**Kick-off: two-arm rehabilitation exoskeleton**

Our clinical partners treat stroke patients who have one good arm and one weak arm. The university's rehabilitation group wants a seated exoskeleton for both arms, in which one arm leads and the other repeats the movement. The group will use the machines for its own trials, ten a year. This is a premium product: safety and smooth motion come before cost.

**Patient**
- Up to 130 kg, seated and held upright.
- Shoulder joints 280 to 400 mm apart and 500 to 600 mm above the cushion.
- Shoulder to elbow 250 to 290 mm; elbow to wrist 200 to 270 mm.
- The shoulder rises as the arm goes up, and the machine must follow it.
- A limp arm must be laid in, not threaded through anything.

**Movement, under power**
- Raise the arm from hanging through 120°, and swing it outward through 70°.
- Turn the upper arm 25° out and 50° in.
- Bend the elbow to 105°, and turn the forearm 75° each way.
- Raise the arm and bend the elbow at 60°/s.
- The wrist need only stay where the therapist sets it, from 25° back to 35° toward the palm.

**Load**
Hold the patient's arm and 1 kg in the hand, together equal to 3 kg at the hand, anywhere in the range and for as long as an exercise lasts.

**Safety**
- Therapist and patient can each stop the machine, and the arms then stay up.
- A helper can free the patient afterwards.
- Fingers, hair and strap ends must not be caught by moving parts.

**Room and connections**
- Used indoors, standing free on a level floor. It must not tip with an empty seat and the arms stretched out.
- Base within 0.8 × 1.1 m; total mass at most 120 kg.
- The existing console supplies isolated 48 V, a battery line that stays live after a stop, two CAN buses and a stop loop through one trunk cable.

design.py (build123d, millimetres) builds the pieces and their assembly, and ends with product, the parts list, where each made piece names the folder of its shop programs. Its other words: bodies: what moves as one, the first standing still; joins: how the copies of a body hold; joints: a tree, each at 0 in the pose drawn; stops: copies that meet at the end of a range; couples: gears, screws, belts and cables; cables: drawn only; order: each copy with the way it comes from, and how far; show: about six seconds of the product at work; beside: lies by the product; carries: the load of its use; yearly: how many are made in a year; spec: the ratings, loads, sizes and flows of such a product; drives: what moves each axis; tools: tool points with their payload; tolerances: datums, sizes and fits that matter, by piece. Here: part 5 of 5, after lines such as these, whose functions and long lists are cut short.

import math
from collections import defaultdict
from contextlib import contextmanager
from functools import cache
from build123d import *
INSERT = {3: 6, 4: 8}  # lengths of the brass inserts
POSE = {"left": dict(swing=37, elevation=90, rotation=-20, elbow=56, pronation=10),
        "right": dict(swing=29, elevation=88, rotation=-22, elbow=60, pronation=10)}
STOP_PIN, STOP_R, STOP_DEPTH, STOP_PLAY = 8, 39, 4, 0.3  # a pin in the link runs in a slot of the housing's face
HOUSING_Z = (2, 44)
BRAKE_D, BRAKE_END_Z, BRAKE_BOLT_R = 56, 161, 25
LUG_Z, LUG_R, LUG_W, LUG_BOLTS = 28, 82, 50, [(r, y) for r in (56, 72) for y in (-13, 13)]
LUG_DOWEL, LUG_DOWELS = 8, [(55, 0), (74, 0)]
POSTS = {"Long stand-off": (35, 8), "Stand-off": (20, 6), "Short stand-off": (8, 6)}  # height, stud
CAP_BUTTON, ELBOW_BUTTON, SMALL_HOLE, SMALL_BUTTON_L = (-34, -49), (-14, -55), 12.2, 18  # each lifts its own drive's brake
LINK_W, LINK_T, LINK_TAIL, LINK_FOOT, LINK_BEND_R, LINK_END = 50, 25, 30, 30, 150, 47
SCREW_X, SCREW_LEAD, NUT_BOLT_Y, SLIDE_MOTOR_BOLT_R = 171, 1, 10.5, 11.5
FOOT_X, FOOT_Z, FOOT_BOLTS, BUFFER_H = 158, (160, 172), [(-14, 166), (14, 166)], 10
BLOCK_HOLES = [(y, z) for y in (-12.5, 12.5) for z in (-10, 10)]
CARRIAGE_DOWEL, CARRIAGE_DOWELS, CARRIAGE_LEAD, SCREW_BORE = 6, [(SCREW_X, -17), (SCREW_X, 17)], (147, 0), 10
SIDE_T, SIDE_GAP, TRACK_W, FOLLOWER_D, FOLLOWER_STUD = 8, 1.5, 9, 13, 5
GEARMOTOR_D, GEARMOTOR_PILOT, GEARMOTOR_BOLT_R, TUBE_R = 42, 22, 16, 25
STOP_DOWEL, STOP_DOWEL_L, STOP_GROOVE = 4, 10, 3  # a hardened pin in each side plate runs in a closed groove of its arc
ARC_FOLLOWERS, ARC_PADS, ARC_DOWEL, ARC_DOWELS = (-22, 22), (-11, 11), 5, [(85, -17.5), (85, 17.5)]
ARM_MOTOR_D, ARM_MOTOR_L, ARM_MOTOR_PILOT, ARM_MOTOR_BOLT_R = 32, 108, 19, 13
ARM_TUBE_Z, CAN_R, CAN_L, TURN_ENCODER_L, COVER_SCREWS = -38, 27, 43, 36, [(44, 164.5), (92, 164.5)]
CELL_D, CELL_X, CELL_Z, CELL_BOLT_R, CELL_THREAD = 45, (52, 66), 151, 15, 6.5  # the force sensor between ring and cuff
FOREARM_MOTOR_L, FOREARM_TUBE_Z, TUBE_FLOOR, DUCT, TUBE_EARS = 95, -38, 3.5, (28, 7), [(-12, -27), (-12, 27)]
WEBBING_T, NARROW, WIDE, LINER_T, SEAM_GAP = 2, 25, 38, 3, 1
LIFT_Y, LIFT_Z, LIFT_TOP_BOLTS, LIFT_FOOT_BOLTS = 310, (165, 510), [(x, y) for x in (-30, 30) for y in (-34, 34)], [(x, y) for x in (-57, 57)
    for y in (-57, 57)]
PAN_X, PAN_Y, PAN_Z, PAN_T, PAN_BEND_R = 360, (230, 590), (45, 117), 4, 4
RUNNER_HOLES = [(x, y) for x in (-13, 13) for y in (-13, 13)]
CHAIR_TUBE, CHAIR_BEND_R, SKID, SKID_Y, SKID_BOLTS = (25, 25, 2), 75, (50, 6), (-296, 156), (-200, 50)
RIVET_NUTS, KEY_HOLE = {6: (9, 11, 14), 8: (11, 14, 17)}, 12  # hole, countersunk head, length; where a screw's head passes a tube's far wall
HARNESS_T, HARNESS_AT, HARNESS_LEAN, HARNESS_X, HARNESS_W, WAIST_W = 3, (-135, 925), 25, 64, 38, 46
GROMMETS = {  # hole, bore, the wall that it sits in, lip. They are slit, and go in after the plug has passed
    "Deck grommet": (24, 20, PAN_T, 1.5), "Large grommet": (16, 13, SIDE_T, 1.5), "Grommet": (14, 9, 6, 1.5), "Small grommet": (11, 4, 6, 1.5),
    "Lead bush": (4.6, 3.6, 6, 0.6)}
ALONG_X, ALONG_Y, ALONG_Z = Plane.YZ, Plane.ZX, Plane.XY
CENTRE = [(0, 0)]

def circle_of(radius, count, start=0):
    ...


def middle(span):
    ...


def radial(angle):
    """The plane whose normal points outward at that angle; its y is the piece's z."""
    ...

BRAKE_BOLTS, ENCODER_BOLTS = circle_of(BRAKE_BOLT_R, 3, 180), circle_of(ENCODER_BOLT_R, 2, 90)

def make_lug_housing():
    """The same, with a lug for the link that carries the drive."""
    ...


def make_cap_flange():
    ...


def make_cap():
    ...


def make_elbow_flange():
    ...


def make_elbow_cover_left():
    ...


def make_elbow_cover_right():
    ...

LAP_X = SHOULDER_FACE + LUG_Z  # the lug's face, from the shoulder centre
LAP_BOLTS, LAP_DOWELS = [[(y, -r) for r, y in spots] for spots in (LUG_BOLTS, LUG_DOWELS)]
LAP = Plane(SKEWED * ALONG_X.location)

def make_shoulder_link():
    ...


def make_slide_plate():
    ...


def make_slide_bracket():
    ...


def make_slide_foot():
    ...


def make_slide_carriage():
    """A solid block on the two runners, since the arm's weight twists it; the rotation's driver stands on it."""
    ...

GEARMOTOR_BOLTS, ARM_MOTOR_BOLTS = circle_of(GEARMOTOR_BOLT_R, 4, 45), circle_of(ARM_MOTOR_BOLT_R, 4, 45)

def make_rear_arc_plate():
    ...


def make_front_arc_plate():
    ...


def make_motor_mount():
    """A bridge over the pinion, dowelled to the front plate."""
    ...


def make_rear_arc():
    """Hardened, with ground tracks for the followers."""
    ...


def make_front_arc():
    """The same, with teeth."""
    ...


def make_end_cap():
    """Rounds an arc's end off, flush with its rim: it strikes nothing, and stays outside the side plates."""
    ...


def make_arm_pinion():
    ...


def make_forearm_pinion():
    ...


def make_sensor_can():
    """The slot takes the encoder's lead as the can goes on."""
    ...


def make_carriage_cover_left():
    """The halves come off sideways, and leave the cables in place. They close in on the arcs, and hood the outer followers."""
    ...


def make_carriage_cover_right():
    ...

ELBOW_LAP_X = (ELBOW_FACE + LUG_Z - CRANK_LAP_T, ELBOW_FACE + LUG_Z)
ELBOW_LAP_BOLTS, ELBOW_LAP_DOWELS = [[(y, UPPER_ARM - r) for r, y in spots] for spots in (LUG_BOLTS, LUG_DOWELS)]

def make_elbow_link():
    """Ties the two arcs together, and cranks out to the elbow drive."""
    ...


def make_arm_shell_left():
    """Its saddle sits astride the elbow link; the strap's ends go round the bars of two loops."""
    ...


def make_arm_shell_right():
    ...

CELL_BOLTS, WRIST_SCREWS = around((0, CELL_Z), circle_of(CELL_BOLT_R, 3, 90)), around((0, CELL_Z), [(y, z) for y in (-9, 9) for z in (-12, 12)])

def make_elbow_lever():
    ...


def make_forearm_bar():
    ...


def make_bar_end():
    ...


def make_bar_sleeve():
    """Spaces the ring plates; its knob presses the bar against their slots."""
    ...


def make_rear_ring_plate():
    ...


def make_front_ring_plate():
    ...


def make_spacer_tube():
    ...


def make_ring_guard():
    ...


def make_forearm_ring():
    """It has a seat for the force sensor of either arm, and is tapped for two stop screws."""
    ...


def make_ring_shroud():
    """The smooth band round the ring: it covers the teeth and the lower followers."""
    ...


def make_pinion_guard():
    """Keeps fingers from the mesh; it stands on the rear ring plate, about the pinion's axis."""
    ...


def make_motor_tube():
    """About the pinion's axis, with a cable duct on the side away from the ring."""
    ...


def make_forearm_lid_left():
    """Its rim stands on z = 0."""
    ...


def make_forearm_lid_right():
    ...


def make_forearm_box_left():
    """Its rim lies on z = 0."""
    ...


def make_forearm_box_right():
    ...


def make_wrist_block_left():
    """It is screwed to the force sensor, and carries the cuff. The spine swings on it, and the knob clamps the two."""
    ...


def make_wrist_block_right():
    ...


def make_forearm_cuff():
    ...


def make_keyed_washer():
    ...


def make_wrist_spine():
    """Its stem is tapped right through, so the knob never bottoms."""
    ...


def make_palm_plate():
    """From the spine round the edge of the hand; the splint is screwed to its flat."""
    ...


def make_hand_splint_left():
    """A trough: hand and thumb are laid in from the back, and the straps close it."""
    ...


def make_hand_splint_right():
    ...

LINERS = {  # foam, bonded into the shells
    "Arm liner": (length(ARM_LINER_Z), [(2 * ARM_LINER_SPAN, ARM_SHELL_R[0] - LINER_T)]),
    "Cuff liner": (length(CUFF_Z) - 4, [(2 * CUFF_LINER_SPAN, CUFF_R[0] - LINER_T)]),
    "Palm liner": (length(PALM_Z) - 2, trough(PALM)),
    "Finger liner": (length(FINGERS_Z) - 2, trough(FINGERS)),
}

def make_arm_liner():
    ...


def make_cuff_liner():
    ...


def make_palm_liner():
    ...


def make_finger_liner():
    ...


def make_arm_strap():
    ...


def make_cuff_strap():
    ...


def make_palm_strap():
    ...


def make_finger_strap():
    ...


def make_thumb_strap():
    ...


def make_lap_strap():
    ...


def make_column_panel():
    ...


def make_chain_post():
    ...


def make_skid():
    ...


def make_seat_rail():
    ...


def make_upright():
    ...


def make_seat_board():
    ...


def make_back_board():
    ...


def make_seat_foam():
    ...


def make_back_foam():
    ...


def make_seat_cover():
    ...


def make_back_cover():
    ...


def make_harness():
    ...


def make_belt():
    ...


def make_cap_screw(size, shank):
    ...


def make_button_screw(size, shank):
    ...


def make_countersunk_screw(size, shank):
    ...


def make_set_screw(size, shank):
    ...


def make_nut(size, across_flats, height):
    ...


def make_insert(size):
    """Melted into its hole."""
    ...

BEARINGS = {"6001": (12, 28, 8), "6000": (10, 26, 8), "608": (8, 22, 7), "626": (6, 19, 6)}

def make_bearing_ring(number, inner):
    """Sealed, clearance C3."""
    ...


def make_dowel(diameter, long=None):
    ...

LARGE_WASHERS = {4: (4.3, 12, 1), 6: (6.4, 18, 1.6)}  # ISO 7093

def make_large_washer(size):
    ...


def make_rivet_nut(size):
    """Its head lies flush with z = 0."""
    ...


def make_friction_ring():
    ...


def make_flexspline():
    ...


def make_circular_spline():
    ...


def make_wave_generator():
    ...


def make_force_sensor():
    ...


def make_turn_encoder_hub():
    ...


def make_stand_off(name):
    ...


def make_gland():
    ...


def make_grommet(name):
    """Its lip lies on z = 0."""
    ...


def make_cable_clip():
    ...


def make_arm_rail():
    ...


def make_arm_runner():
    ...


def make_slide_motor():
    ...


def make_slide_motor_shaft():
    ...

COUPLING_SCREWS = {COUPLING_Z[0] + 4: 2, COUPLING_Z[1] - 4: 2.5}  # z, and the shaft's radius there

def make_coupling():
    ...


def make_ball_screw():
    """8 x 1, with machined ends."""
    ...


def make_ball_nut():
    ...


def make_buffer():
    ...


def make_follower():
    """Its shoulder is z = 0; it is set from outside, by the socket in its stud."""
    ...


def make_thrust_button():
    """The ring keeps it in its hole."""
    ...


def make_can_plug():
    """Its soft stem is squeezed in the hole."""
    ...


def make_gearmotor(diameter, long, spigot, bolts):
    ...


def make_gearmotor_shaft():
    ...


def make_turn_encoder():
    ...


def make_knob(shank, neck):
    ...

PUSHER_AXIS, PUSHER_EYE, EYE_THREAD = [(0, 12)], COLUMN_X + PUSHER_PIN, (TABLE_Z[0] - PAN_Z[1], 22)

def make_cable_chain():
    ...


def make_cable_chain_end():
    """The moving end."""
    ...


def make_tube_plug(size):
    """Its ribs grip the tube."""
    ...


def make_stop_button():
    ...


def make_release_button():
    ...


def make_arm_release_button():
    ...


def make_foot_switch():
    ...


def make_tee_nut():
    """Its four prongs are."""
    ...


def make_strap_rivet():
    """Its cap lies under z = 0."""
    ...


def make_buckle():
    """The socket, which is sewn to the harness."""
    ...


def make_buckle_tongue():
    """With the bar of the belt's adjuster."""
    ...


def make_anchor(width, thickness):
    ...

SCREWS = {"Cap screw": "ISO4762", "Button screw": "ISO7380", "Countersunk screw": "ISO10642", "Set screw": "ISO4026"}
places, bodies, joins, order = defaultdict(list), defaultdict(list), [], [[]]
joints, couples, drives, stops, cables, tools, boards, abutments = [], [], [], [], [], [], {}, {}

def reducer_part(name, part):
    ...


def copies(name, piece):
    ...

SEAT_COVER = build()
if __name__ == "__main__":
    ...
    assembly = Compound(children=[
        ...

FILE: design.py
        *copies("Column panel", make_column_panel()),  # Column panel
        *copies("Chain post", make_chain_post()),  # Chain post
        *copies("Cable chain", make_cable_chain()),  # Cable chain
        *copies("Cable chain end", make_cable_chain_end()),  # Cable chain end
        *copies("Shoulder link", make_shoulder_link()),  # Shoulder link
        *copies("Stop pin", make_dowel(STOP_PIN)),  # Stop pin
        *copies("Lug dowel", make_dowel(LUG_DOWEL)),  # Lug dowel
        *copies("Cable clip", make_cable_clip()),  # Cable clip
        *copies("Lug housing", make_lug_housing()),  # Lug housing
        *copies("Cap flange", make_cap_flange()),  # Cap flange
        *copies("Arm release button", make_arm_release_button()),  # Arm release button
        *copies("Stand-off", make_stand_off("Stand-off")),  # Stand-off
        *copies("Gland", make_gland()),  # Gland
        *copies("Cap", make_cap()),  # Cap
        *copies("Slide plate", make_slide_plate()),  # Slide plate
        *copies("Arm rail", make_arm_rail()),  # Arm rail
        *copies("Arm runner", make_arm_runner()),  # Arm runner
        *copies("Slide carriage", make_slide_carriage()),  # Slide carriage
        *copies("Plate dowel", make_dowel(CARRIAGE_DOWEL)),  # Plate dowel
        *copies("Front arc plate", make_front_arc_plate()),  # Front arc plate
        *copies("Rear arc plate", make_rear_arc_plate()),  # Rear arc plate
        *copies("Stop dowel", make_dowel(STOP_DOWEL, STOP_DOWEL_L)),  # Stop dowel
        *copies("Motor mount", make_motor_mount()),  # Motor mount
        *copies("Follower", make_follower()),  # Follower
        *copies("Nut M5", make_nut(5, 8, 4.7)),  # Nut M5
        *copies("Thrust button", make_thrust_button()),  # Thrust button
        *copies("Large grommet", make_grommet("Large grommet")),  # Large grommet
        *copies("Bearing 608 outer ring", make_bearing_ring("608", inner=False)),  # Bearing 608 outer ring
        *copies("Bearing 608 inner ring", make_bearing_ring("608", inner=True)),  # Bearing 608 inner ring
        *copies("Turn encoder", make_turn_encoder()),  # Turn encoder
        *copies("Turn encoder hub", make_turn_encoder_hub()),  # Turn encoder hub
        *copies("Sensor can", make_sensor_can()),  # Sensor can
        *copies("Can plug", make_can_plug()),  # Can plug
        *copies("Elbow link", make_elbow_link()),  # Elbow link
        *copies("Arc dowel", make_dowel(ARC_DOWEL)),  # Arc dowel
        *copies("Front arc", make_front_arc()),  # Front arc
        *copies("Rear arc", make_rear_arc()),  # Rear arc
        *copies("End cap", make_end_cap()),  # End cap
        *copies("Arm gearmotor", make_gearmotor(ARM_MOTOR_D, ARM_MOTOR_L, ARM_MOTOR_PILOT, ARM_MOTOR_BOLTS)),  # Arm gearmotor
        *copies("Arm gearmotor shaft", make_gearmotor_shaft()),  # Arm gearmotor shaft
        *copies("Arm pinion", make_arm_pinion()),  # Arm pinion
        *copies("Ball screw", make_ball_screw()),  # Ball screw
        *copies("Ball nut", make_ball_nut()),  # Ball nut
        *copies("Slide foot", make_slide_foot()),  # Slide foot
        *copies("Bearing 626 outer ring", make_bearing_ring("626", inner=False)),  # Bearing 626 outer ring
        *copies("Bearing 626 inner ring", make_bearing_ring("626", inner=True)),  # Bearing 626 inner ring
        *copies("Buffer", make_buffer()),  # Buffer
        *copies("Lock nut M6", make_nut(6, 10, 7)),  # Lock nut M6
        *copies("Slide bracket", make_slide_bracket()),  # Slide bracket
        *copies("Slide motor", make_slide_motor()),  # Slide motor
        *copies("Slide motor shaft", make_slide_motor_shaft()),  # Slide motor shaft
        *copies("Coupling", make_coupling()),  # Coupling
        *copies("Carriage cover left", make_carriage_cover_left()),  # Carriage cover left
        *copies("Carriage cover right", make_carriage_cover_right()),  # Carriage cover right
        *copies("Elbow flange", make_elbow_flange()),  # Elbow flange
        *copies("Elbow flexspline", make_flexspline()),  # Elbow flexspline
        *copies("Elbow circular spline", make_circular_spline()),  # Elbow circular spline
        *copies("Elbow wave generator", make_wave_generator()),  # Elbow wave generator
        *copies("Small grommet", make_grommet("Small grommet")),  # Small grommet
        *copies("Elbow cover left", make_elbow_cover_left()),  # Elbow cover left
        *copies("Elbow lever", make_elbow_lever()),  # Elbow lever
        *copies("Forearm bar", make_forearm_bar()),  # Forearm bar
        *copies("Arm shell left", make_arm_shell_left()),  # Arm shell left
        *copies("Arm strap", make_arm_strap()),  # Arm strap
        *copies("Strap rivet", make_strap_rivet()),  # Strap rivet
        *copies("Arm liner", make_arm_liner()),  # Arm liner
        *copies("Rear ring plate", make_rear_ring_plate()),  # Rear ring plate
        *copies("Forearm gearmotor", make_gearmotor(GEARMOTOR_D, FOREARM_MOTOR_L, GEARMOTOR_PILOT, GEARMOTOR_BOLTS)),  # Forearm gearmotor
        *copies("Forearm gearmotor shaft", make_gearmotor_shaft()),  # Forearm gearmotor shaft
        *copies("Forearm pinion", make_forearm_pinion()),  # Forearm pinion
        *copies("Bar sleeve", make_bar_sleeve()),  # Bar sleeve
        *copies("Ring guard", make_ring_guard()),  # Ring guard
        *copies("Spacer tube", make_spacer_tube()),  # Spacer tube
        *copies("Forearm ring", make_forearm_ring()),  # Forearm ring
        *copies("Force sensor", make_force_sensor()),  # Force sensor
        *copies("Ring shroud", make_ring_shroud()),  # Ring shroud
        *copies("Pinion guard", make_pinion_guard()),  # Pinion guard
        *copies("Front ring plate", make_front_ring_plate()),  # Front ring plate
        *copies("Short stand-off", make_stand_off("Short stand-off")),  # Short stand-off
        *copies("Forearm box left", make_forearm_box_left()),  # Forearm box left
        *copies("Insert M3", make_insert(3)),  # Insert M3
        *copies("Motor tube", make_motor_tube()),  # Motor tube
        *copies("Lock nut M16", make_nut(16, 19, 4)),  # Lock nut M16
        *copies("Bar end", make_bar_end()),  # Bar end
        *copies("Clamp knob", make_knob(25, 12)),  # Clamp knob
        *copies("Wrist block left", make_wrist_block_left()),  # Wrist block left
        *copies("Forearm cuff", make_forearm_cuff()),  # Forearm cuff
        *copies("Cuff strap", make_cuff_strap()),  # Cuff strap
        *copies("Cuff liner", make_cuff_liner()),  # Cuff liner
        *copies("Hand splint left", make_hand_splint_left()),  # Hand splint left
        *copies("Wrist spine", make_wrist_spine()),  # Wrist spine
        *copies("Palm plate", make_palm_plate()),  # Palm plate
        *copies("Friction ring", make_friction_ring()),  # Friction ring
        *copies("Palm strap", make_palm_strap()),  # Palm strap
        *copies("Finger strap", make_finger_strap()),  # Finger strap
        *copies("Thumb strap", make_thumb_strap()),  # Thumb strap
        *copies("Palm liner", make_palm_liner()),  # Palm liner
        *copies("Finger liner", make_finger_liner()),  # Finger liner
        *copies("Keyed washer", make_keyed_washer()),  # Keyed washer
        *copies("Wrist knob", make_knob(12, 20)),  # Wrist knob
        *copies("Forearm lid left", make_forearm_lid_left()),  # Forearm lid left
        *copies("Elbow cover right", make_elbow_cover_right()),  # Elbow cover right
        *copies("Arm shell right", make_arm_shell_right()),  # Arm shell right
        *copies("Forearm box right", make_forearm_box_right()),  # Forearm box right
        *copies("Wrist block right", make_wrist_block_right()),  # Wrist block right
        *copies("Hand splint right", make_hand_splint_right()),  # Hand splint right
        *copies("Forearm lid right", make_forearm_lid_right()),  # Forearm lid right
        *copies("Stop button", make_stop_button()),  # Stop button
        *copies("Release button", make_release_button()),  # Release button
        *copies("Foot switch", make_foot_switch()),  # Foot switch
        *copies("Lock nut M22", make_nut(22, 27, 4)),  # Lock nut M22
        *copies("Rivet nut M8", make_rivet_nut(8)),  # Rivet nut M8
        *copies("Skid", make_skid()),  # Skid
        *copies("Upright", make_upright()),  # Upright
        *copies("Seat rail", make_seat_rail()),  # Seat rail
        *copies("Upright plug", make_tube_plug(CHAIR_TUBE)),  # Upright plug
        *copies("Rivet nut M6", make_rivet_nut(6)),  # Rivet nut M6
        *copies("Back board", make_back_board()),  # Back board
        *copies("Tee nut", make_tee_nut()),  # Tee nut
        *copies("Back foam", make_back_foam()),  # Back foam
        *copies("Back cover", make_back_cover()),  # Back cover
        *copies("Seat board", make_seat_board()),  # Seat board
        *copies("Seat foam", make_seat_foam()),  # Seat foam
        *copies("Seat cover", make_seat_cover()),  # Seat cover
        *copies("Harness", make_harness()),  # Harness
        *copies("Harness anchor", make_anchor(HARNESS_W, HARNESS_T)),  # Harness anchor
        *copies("Large washer M6", make_large_washer(6)),  # Large washer M6
        *copies("Belt", make_belt()),  # Belt
        *copies("Buckle", make_buckle()),  # Buckle
        *copies("Buckle tongue", make_buckle_tongue()),  # Buckle tongue
        *copies("Belt anchor", make_anchor(NARROW, WEBBING_T)),  # Belt anchor
        *copies("Lap strap", make_lap_strap()),  # Lap strap
        *copies("Button screw M3x8", make_button_screw(3, 8)),  # Button screw M3x8
        *copies("Button screw M4x10", make_button_screw(4, 10)),  # Button screw M4x10
        *copies("Button screw M6x16", make_button_screw(6, 16)),  # Button screw M6x16
        *copies("Cap screw M3x5", make_cap_screw(3, 5)),  # Cap screw M3x5
        *copies("Cap screw M3x6", make_cap_screw(3, 6)),  # Cap screw M3x6
        *copies("Cap screw M3x8", make_cap_screw(3, 8)),  # Cap screw M3x8
        *copies("Cap screw M3x10", make_cap_screw(3, 10)),  # Cap screw M3x10
        *copies("Cap screw M3x12", make_cap_screw(3, 12)),  # Cap screw M3x12
        *copies("Cap screw M3x14", make_cap_screw(3, 14)),  # Cap screw M3x14
        *copies("Cap screw M3x18", make_cap_screw(3, 18)),  # Cap screw M3x18
        *copies("Cap screw M3x20", make_cap_screw(3, 20)),  # Cap screw M3x20
        *copies("Cap screw M3x30", make_cap_screw(3, 30)),  # Cap screw M3x30
        *copies("Cap screw M4x6", make_cap_screw(4, 6)),  # Cap screw M4x6
        *copies("Cap screw M4x8", make_cap_screw(4, 8)),  # Cap screw M4x8
        *copies("Cap screw M4x10", make_cap_screw(4, 10)),  # Cap screw M4x10
        *copies("Cap screw M4x12", make_cap_screw(4, 12)),  # Cap screw M4x12
        *copies("Cap screw M4x14", make_cap_screw(4, 14)),  # Cap screw M4x14
        *copies("Cap screw M4x16", make_cap_screw(4, 16)),  # Cap screw M4x16
        *copies("Cap screw M4x45", make_cap_screw(4, 45)),  # Cap screw M4x45
        *copies("Cap screw M4x60", make_cap_screw(4, 60)),  # Cap screw M4x60
        *copies("Cap screw M4x80", make_cap_screw(4, 80)),  # Cap screw M4x80
        *copies("Cap screw M5x10", make_cap_screw(5, 10)),  # Cap screw M5x10
        *copies("Cap screw M5x12", make_cap_screw(5, 12)),  # Cap screw M5x12
        *copies("Cap screw M5x16", make_cap_screw(5, 16)),  # Cap screw M5x16
        *copies("Cap screw M5x25", make_cap_screw(5, 25)),  # Cap screw M5x25
        *copies("Cap screw M5x35", make_cap_screw(5, 35)),  # Cap screw M5x35
        *copies("Cap screw M5x60", make_cap_screw(5, 60)),  # Cap screw M5x60
        *copies("Cap screw M6x12", make_cap_screw(6, 12)),  # Cap screw M6x12
        *copies("Cap screw M6x14", make_cap_screw(6, 14)),  # Cap screw M6x14
        *copies("Cap screw M6x16", make_cap_screw(6, 16)),  # Cap screw M6x16
        *copies("Cap screw M6x20", make_cap_screw(6, 20)),  # Cap screw M6x20
        *copies("Cap screw M6x25", make_cap_screw(6, 25)),  # Cap screw M6x25
        *copies("Cap screw M8x25", make_cap_screw(8, 25)),  # Cap screw M8x25
        *copies("Countersunk screw M3x10", make_countersunk_screw(3, 10)),  # Countersunk screw M3x10
        *copies("Countersunk screw M4x10", make_countersunk_screw(4, 10)),  # Countersunk screw M4x10
        *copies("Countersunk screw M4x12", make_countersunk_screw(4, 12)),  # Countersunk screw M4x12
        *copies("Countersunk screw M4x16", make_countersunk_screw(4, 16)),  # Countersunk screw M4x16
        *copies("Countersunk screw M5x16", make_countersunk_screw(5, 16)),  # Countersunk screw M5x16
        *copies("Countersunk screw M6x40", make_countersunk_screw(6, 40)),  # Countersunk screw M6x40
        *copies("Set screw M3x4", make_set_screw(3, 4)),  # Set screw M3x4
        *copies("Set screw M5x5", make_set_screw(5, 5)),  # Set screw M5x5
    ])
else:
    SEAT_COVER = None


def made(material, finish, *names):
    return {name: {"folder": name.lower().replace(" ", "_"), "material": material, "finish": finish} for name in names}


def pair(*names):
    return [f"{name} {side}" for name in names for side in POSE]


def thread(size, spots, span, male=False, pitch=None, plane=ALONG_Z):
    pitch = pitch or {3: 0.5, 4: 0.7, 5: 0.8, 6: 1, 8: 1.25, 10: 1.5}[size]
    return [{"male": male, "d": size, "pitch": pitch, "from": list(plane.from_local_coords((x, y, span[0]))),
             "to": list(plane.from_local_coords((x, y, span[1])))} for x, y in spots]


def bought(name, finish, grams, threads=None, material=None):
    return {"bought": name, "finish": finish, "grams": grams, **({"threads": threads} if threads else {}), **({"material": material} if material else {})}


BLUE, NAVY, ROYAL, WHITE, BRIGHT = "#2d4c86 paint", "#1f376e paint", "#1b3796 plastic", "#d4d4d0 paint", "anodised aluminium"
STRAIN_WAVE = dict(swing="strain wave reducer set, size 20, 120:1, 52 Nm", elbow="strain wave reducer set, size 20, 50:1, 33 Nm")
MOTOR = "frameless brushless motor 60 x 25, 48 V, 0.7 Nm, 4.5 A peak"
HARNESS_BUCKLE = "push-button harness buckle 36 mm, with adjuster tongue for 25 mm webbing"
ROLLER_BEARING, BRAKE, ENCODER = "crossed-roller bearing 45 x 70 x 10, sealed", "spring-applied brake 48 V 11 W, 1.3 Nm", "magnetic absolute encoder, multi-turn, RS-422, 3.3 V"
ARM_GEARMOTOR = "brushless servo gearmotor 32 x 108, 48 V 50 W, planetary 86:1, 3.9 Nm, 6 Nm peak, with brake and RS-422 encoder"
FOREARM_GEARMOTOR = "brushless servo gearmotor 42 mm, 48 V 50 W, planetary 19:1, 1.2 Nm, with RS-422 encoder"
SLIDE_MOTOR, BALL_SCREW = "flat brushless motor 32 mm, 48 V 20 W, 38 mNm, with brake and multi-turn absolute RS-422 encoder", "ball screw 8 x 1 with flanged nut"
TURN_ENCODER = "multi-turn absolute encoder 42 mm, hollow shaft, RS-422, 3.3 V"
LIFT, PUSHER = "telescopic lifting column 48 V 60 W, 1500 N, stroke 130, self-locking, CAN", "linear actuator 48 V 12 W, 300 N, stroke 100, self-locking, CAN"
ARM_RAIL, TRACK, CHAIN = "miniature profile rail guide MGN15", "profile rail guide HGH15", "energy chain 36 x 22, radius 50, with end brackets"

pieces = {
    **made("aluminium 6061-T6", BRIGHT, "Swing housing", "Lug housing", "Gear housing", "Motor case", "End bell", "Cap flange", "Elbow flange", "Slide plate",
           "Swing flange", "Slide bracket", "Slide foot", "Slide carriage", "Front arc plate", "Rear arc plate", "Motor mount", "Sensor can", "Elbow link",
           "Elbow lever", "Bar end", "Bar sleeve", "Rear ring plate", "Front ring plate", "Column table", "Chain trough"),
    **made("aluminium 6061-T6", "aluminium", "Spacer tube"),
    **made("aluminium 6061-T6", WHITE, *pair("Wrist block")),
    **made("aluminium 5052-H32", BRIGHT, "Palm plate"),
    **made("aluminium 7075-T6", BRIGHT, "Hub", "Cup flange", "Forearm ring", "Forearm bar", "Wrist spine"),
    **made("alloy steel 42CrMo4", "nickel", "Rear arc", "Front arc"),
    **made("aluminium 6061-T6", "#3a3d44 paint", "Shoulder link"),
    **made("alloy steel 42CrMo4", "blackened steel", "Rotor shaft", "Arm pinion", "Forearm pinion"),
    **made("mild steel S235", "#24386b paint", "Base pan", "Pan rib", "Pan end", "Rail pad", "Base leg", "Cross tube", "Foot plate"),
    **made("mild steel S235", "black paint", "Skid", "Seat rail", "Upright"),
    **made("mild steel S235", "zinc steel", "Head floor", "Head cheek", "Head plate", "Chain post", "Keyed washer"),
    **made("PA12", BLUE, "Cap", *pair("Carriage cover", "Forearm lid")),
    **made("PA12", "#31527e paint", *pair("Elbow cover")),
    **made("PA12", NAVY, "Motor tube", "Pinion guard"),
    **made("PA12", "#b9bcc4 paint", *pair("Forearm box")),
    **made("PA12", "#8d8f90 paint", "Drum", "Ring shroud"),
    **made("PA12", "#b9bcc4 plastic", "End cap"),
    **made("PA12", WHITE, "Column top", "Skirt", "Ring guard"),
    **made("PA12", ROYAL, "Forearm cuff", *pair("Hand splint")),
    **made("PA12", "#3f5f9c plastic", *pair("Arm shell")),
    **made("ABS", WHITE, "Front shell", "Rear shell"),
    **made("ABS", "#1f376e plastic", "Column panel"),
    **made("plywood", "birch", "Seat board", "Back board"),
    **made("foam", "grey foam", "Seat foam", "Back foam"),
    **made("foam", "#1c2f80 foam", *LINERS),
    **made("fabric", "black fabric", "Seat cover", "Back cover", "Harness", "Belt", "Lap strap"),
    **made("fabric", "#2450c0 fabric", "Arm strap", "Cuff strap", "Palm strap", "Finger strap", "Thumb strap"),
    **made("FR4", "green", "Driver board"),
    **{reducer_part(name, part): bought(unit, "steel", *more) for name, unit in STRAIN_WAVE.items() for part, *more in (
        ("Flexspline", 60), ("Circular spline", 100), ("Wave generator", 120))},
    "Parallel key": bought("parallel key DIN 6885 A 3 x 3 x 8", "steel", 0.5),
    "Stator": bought(MOTOR, "copper", 310), "Rotor": bought(MOTOR, "steel", 88),
    "Roller bearing outer ring": bought(ROLLER_BEARING, "steel", 90), "Roller bearing inner ring": bought(ROLLER_BEARING, "steel", 70),
    "Brake": bought(BRAKE, "blackened steel", 230, thread(3, ENCODER_BOLTS, (BRAKE_END_Z, BRAKE_END_Z - 8))), "Brake disc": bought(BRAKE, "steel", 22),
    "Encoder": bought(ENCODER, "black plastic", 8), "Encoder magnet": bought(ENCODER, "steel", 4),
    "Encoder ring": bought("magnetic scale ring 46 x 54, absolute", "blackened steel", 25),
    "Read head": bought("absolute magnetic read head, flanged, sealed stem 8 mm, RS-422, 3.3 V", "nickel", 22),
    "Force sensor": bought("six-axis force sensor 45 x 14, 500 N, 20 Nm, 48 V 1 W, CAN", "stainless steel", 90,
                           thread(4, WRIST_SCREWS, (CELL_X[0], CELL_X[0] + CELL_THREAD), plane=ALONG_X)
                           + thread(4, CELL_BOLTS, (CELL_X[1], CELL_X[1] - CELL_THREAD), plane=ALONG_X)),
    "Inner shim": bought("shim ring 45 x 55 x 0.3", "steel", 1.8), "Outer shim": bought("shim ring 62 x 70 x 0.3", "steel", 1.9),
    "Shaft seal": bought("lip seal 12 x 22 x 5", "black rubber", 3, material="rubber NBR"),
    "O-ring": {"bought": "ORING 66x2"}, "Dowel": {"bought": "ISO2338 4x8"}, "Arc dowel": {"bought": "ISO2338 5x10"},
    "Plate dowel": {"bought": "ISO2338 6x12"}, "Lug dowel": {"bought": "ISO2338 8x16"}, "Stop pin": {"bought": "ISO2338 8x16"},
    "Gland": {"bought": "GLAND M16", "finish": "light grey plastic"},
    **{f"Bearing {number} {ring} ring": {"bought": f"BEARING {number}"} for number in BEARINGS for ring in ("outer", "inner")},
    **{name: bought(f"hexagon stand-off M3 x {height}, male and female", "brass", round(height * 0.2, 1),
                    thread(3, CENTRE, (0, -stud), True) + thread(3, CENTRE, (height, height - 6))) for name, (height, stud) in POSTS.items()},
    **{f"Insert M{size}": {"bought": f"INSERT M{size}x{long}"} for size, long in INSERT.items()},
    **{name: {"bought": f"{SCREWS[kind]} {size}"} for name in places for kind, _, size in [name.rpartition(" ")] if kind in SCREWS},
    "Nut M5": {"bought": "ISO4032 M5"}, "Nut M10": {"bought": "ISO4032 M10"}, "Lock nut M6": {"bought": "ISO7040 M6"},
    **{f"Large washer M{size}": bought(f"large washer {outside} x {bore} x {thick}", "zinc steel", round(outside * thick / 11, 1)) for size,
       (bore, outside, thick) in LARGE_WASHERS.items()},
    **{f"Rivet nut M{size}": bought(f"countersunk steel rivet nut M{size}", "zinc steel", size - 2, thread(size, CENTRE, (0, -long))) for size,
       (*_, long) in RIVET_NUTS.items()},
    "Friction ring": bought("rubber washer 28 x 34 x 1", "black rubber", 0.3, material="rubber NBR"),
    **{name: bought(f"slit rubber cable grommet {size[0]} x {size[1]}", "black rubber", round(size[0] / 12, 1), material="rubber EPDM") for name,
       size in GROMMETS.items()},
    "Rubber washer": bought("rubber washer 4 x 9 x 1", "black rubber", 0.1, material="rubber EPDM"),
    "Panel tape": bought("double-sided acrylic foam tape 0.8", "grey foam", 8, material="foam"),
    "Cable clip": bought("cable clip 10 mm", "black plastic", 2),
    "Arm rail": bought(ARM_RAIL, "steel", 195), "Arm runner": bought(ARM_RAIL, "steel", 59, thread(3, [(z, y) for y, z in BLOCK_HOLES], (16, 11.5))),
    "Track": bought(TRACK, "steel", 405), "Track runner": bought(TRACK, "steel", 180, thread(4, RUNNER_HOLES, (28, 22.5))),
    "Slide motor": bought(SLIDE_MOTOR, "black paint", 120, thread(3, circle_of(SLIDE_MOTOR_BOLT_R, 3), (0, -5))),
    "Slide motor shaft": bought(SLIDE_MOTOR, "steel", 3),
    "Coupling": bought("bellows coupling 14 x 24, bores 4 and 5, 0.5 Nm, 0.15 of offset", "aluminium", 7,
                       thread(3, [(0, z) for z in COUPLING_SCREWS], (2, 7), plane=radial(180))),
    "Ball screw": bought(BALL_SCREW, "steel", 82, thread(6, CENTRE, (FOOT_Z[0] + 14, FOOT_Z[0] + 5), True)), "Ball nut": bought(BALL_SCREW, "steel", 20),
    "Buffer": bought("urethane buffer ring 25 x 12 x 10", "#7a2a1c rubber", 5, material="TPU"),
    "Follower": bought("eccentric needle cam follower CFH5, 13 x 9, hexagon socket at both ends", "steel", 10, thread(FOLLOWER_STUD, CENTRE, (-13, -5.5), True)),
    "Thrust button": bought("polymer glide button 12 mm", "white plastic", 0.4, material="acetal (POM)"),
    "Can plug": bought("domed rubber blanking plug for a 10 mm hole", "#e4e4e0 rubber", 1, material="rubber EPDM"),
    "Stop dowel": bought("hardened dowel pin ISO 8734 4 x 10", "steel", 1),
    "Arm gearmotor": bought(ARM_GEARMOTOR, "black paint", 420, thread(3, ARM_MOTOR_BOLTS, (0, -6))), "Arm gearmotor shaft": bought(ARM_GEARMOTOR, "steel", 12),
    "Forearm gearmotor": bought(FOREARM_GEARMOTOR, "black paint", 500, thread(3, GEARMOTOR_BOLTS, (0, -6))),
    "Forearm gearmotor shaft": bought(FOREARM_GEARMOTOR, "steel", 12),
    "Turn encoder": bought(TURN_ENCODER, "black plastic", 80, thread(3, GEARMOTOR_BOLTS, (0, 6)) + thread(4, CENTRE, (TURN_ENCODER_L, TURN_ENCODER_L - 9))),
    "Turn encoder hub": bought(TURN_ENCODER, "steel", 5),
    "Clamp knob": bought("star knob screw M6 x 25", "black plastic", 12, thread(6, CENTRE, (0, -25), True)),
    "Wrist knob": bought("stainless knurled knob screw M6 x 12", "stainless steel", 30, thread(6, CENTRE, (0, -12), True)),
    "Lift sleeve": bought(LIFT, "aluminium", 3600), "Lift ram": bought(LIFT, "aluminium", 2200, thread(6, LIFT_TOP_BOLTS, (LIFT_Z[1], LIFT_Z[1] - 14))),
    "Width actuator": bought(PUSHER, "black plastic", 190), "Width actuator rod": bought(PUSHER, "aluminium", 50, thread(4, [(PUSHER_EYE, 0)], EYE_THREAD)),
    "Cable chain": bought(CHAIN, "black plastic", 190, material="PA6"), "Cable chain end": bought(CHAIN, "black plastic", 8, material="PA6"),
    "Levelling foot": bought("levelling foot M10, 50 mm", "black rubber", 70, thread(10, CENTRE, (PAN_Z[0] + 8, 15), True)),
    "Cross tube plug": bought("ribbed tube plug 60 x 40", "black plastic", 12), "Upright plug": bought("ribbed tube plug 25 x 25", "black plastic", 3),
    "Trunk socket": bought("keyed hybrid panel socket M25, 48 V 2 x 20 A, earth, two CAN pairs, stop loop, brake release", "nickel", 80, thread(25, CENTRE, (0, -16), True, 1.5)),
    "Stop button": bought("emergency stop button 22 mm, two break contacts, 48 V 3 A", "red plastic", 55, thread(22, CENTRE, (0, -40), True, 1)),
    "Release button": bought("recessed push button 22 mm, hold to run, one make contact, 48 V 3 A", "black plastic", 35, thread(22, CENTRE, (0, -36), True, 1)),
    "Arm release button": bought("recessed push button 12 mm, hold to run, one make contact, 48 V 1 A", "black plastic", 6,
                                 thread(12, CENTRE, (0, -SMALL_BUTTON_L), True, 1)),
    "Fuse holder": bought("panel fuse holder M12, with a time-lag fuse 5 x 20, 1 A", "black plastic", 8, thread(12, CENTRE, (0, -14), True, 1)),
    "Terminal block": bought("terminal block, 32 spring terminals 2.5 mm2, 20 A, with bridges and a cable clamp bar", "light grey plastic", 300, material="PA6"),
    "Lock nut M12": bought("panel lock nut M12 x 1", "nickel", 1.4, thread(12, CENTRE, (0, 3), pitch=1)),
    "Foot switch": bought("medical foot switch, two break contacts, 48 V 3 A", "black plastic", 280),
    "Lock nut M25": bought("panel lock nut M25 x 1.5", "nickel", 10, thread(25, CENTRE, (0, 4), pitch=1.5)),
    "Lock nut M22": bought("panel lock nut M22 x 1", "nickel", 8, thread(22, CENTRE, (0, 4), pitch=1)),
    "Lock nut M16": bought("gland lock nut M16 x 1.5", "nickel", 4, thread(16, CENTRE, (0, 4), pitch=1.5)),
    "Strap rivet": bought("double-cap webbing rivet 9 mm", "nickel", 0.8),
    "Tee nut": bought("tee nut M6", "zinc steel", 4, thread(6, CENTRE, (1, -9))),
    "Buckle": bought(HARNESS_BUCKLE, "black plastic", 12), "Buckle tongue": bought(HARNESS_BUCKLE, "black plastic", 5),
    "Belt anchor": bought("screw-on end fitting for 25 mm webbing", "blackened steel", 22),
    "Harness anchor": bought("screw-on end fitting for 38 mm webbing", "blackened steel", 40),
}


def dowel_holes(spots, z, position, plane=ALONG_Z):
    """Two round dowels go in together only if their holes lie this close to their places."""
    return {"general": "ISO 2768-mK", "features": [{"at": list(plane.from_local_coords((x, y, z))), "size": "H7", "position": position} for x, y in spots]}


def both_arms(**moves):
    return {f"{side} {name}": value for side in POSE for name, value in moves.items()}


product = {
    "name": "Two-arm rehabilitation exoskeleton",
    "yearly": 10,
    "pieces": pieces,
    "bodies": bodies,
    "joins": joins,
    "joints": joints,
    "stops": stops,
    "couples": couples,
    "drives": drives,
    "tools": tools,

    "tolerances": {  # the lug's and the elbow link's holes are reamed in one set-up on the mill, the shoulder link's through one plate of jig bushes
        "Lug housing": dowel_holes(LUG_DOWELS, middle((LUG_Z, HOUSING_Z[1])), 0.02),
        "Elbow link": dowel_holes(ELBOW_LAP_DOWELS, middle(ELBOW_LAP_X), 0.02, ALONG_X),
        "Shoulder link": dowel_holes(LAP_DOWELS, LAP_X - LINK_T / 2, 0.04, LAP),
    },
    # Electrics. The console, which is left out, holds the isolated medical supply, the brake chopper and a 48 V battery for the brake release.
    # It feeds the trunk socket: for each side 48 V, a CAN bus, the stop loop and the release line
    # The socket's two tails and every cable of the base end on the terminal block under the deck, one core to a terminal
    # +48 V   console, 16 A fuse for each side, 17 A at the peak: the orange bus cable (4 x 0.75 mm2, CAN pair, stop and release wires) runs from driver to
    #         driver, swing - elevation - elbow - pronation. A pole has two cores, each crimped to its own 8.5 A contact; they pass the glands, then click in
    # Taps    5 A fuse, 8.5 A contacts. Swing: the lift (1.3 A). Elevation: the slide's and the rotation's drivers (3.5 A), 4 mm leads.
    #         Pronation: the force sensor, 3 mm lead
    # CAN     one bus for each side, ended by 120 ohms in the console and by the closed jumper of the pronation's driver
    # +12 V, +3.3 V   two switching converters on each driver: gate drivers; controller, CAN and encoders (0.1 A)
    # Encoders   each has a screened lead of its own, with RS-422 clock and data pairs, to a port of its own on the driver, with a TVS array at the socket
    # Swing, elevation, elbow   motor (4.5 A peak) on the driver's motor socket, 3.5 mm lead; brake (0.23 A) on its brake socket and
    #         motor encoder on its encoder socket, 2 mm leads; read head on its joint encoder socket, 3 mm lead
    # Slide   motor (1.3 A peak) and brake, white 4 mm lead, and absolute encoder, white 3 mm lead, on the driver stacked under the cap
    # Rotation, pronation   gearmotor (2 A peak) with the rotation's brake, and its encoder, on the driver in the carriage or the forearm box,
    #         two 3 mm leads; the pinion's encoder on that driver's joint encoder socket. A 1.5 mm tail goes from a motor's plug to the brake socket
    # Lift, width   drivers of their own, 4 mm leads; each width actuator (0.3 A) has a 1 A fuse on the deck
    # Stop    the button on each column (5 mm lead through the chain), the patient's foot switch (5 mm lead) and the console's button are in series.
    #         One contact opens the stop loop (1.8 A), which feeds the gate drivers' enable and the brake coils; the other opens the console's contactor
    # Release   swing, elevation and elbow each have a button at the drive, on its driver's release socket, 2 mm lead. It works only while the stop loop is
    #         open, and lifts that one brake from the battery. The coil's current passes the transistor that shorts the motor, so the elevation sinks at
    #         about 13 degrees a second at most, whatever has failed upstream. Slide and rotation have no release, and stay braked
    "cables": cables,
    "order": order[0],
    "beside": ["Foot switch-1"],
    "carries": [{"on": [SEAT_COVER], "newtons": 1300}],
    "show": [
        {"move": both_arms(width=40, lift=-40, swing=-22, elevation=36, slide=12, rotation=22, elbow=20, pronation=0), "seconds": 1.5},
        {"move": both_arms(swing=-8, elevation=-36, slide=-16, rotation=15, elbow=-45, pronation=70), "seconds": 2},
        {"move": both_arms(swing=8, elevation=6, slide=0, rotation=40, elbow=38, pronation=-70), "seconds": 1.5},
        {"move": both_arms(width=0, lift=0, swing=0, elevation=0, slide=0, rotation=0, elbow=0, pronation=0), "seconds": 1},
    ],
    "spec": {"grams": 100000, "volts": 48},
}
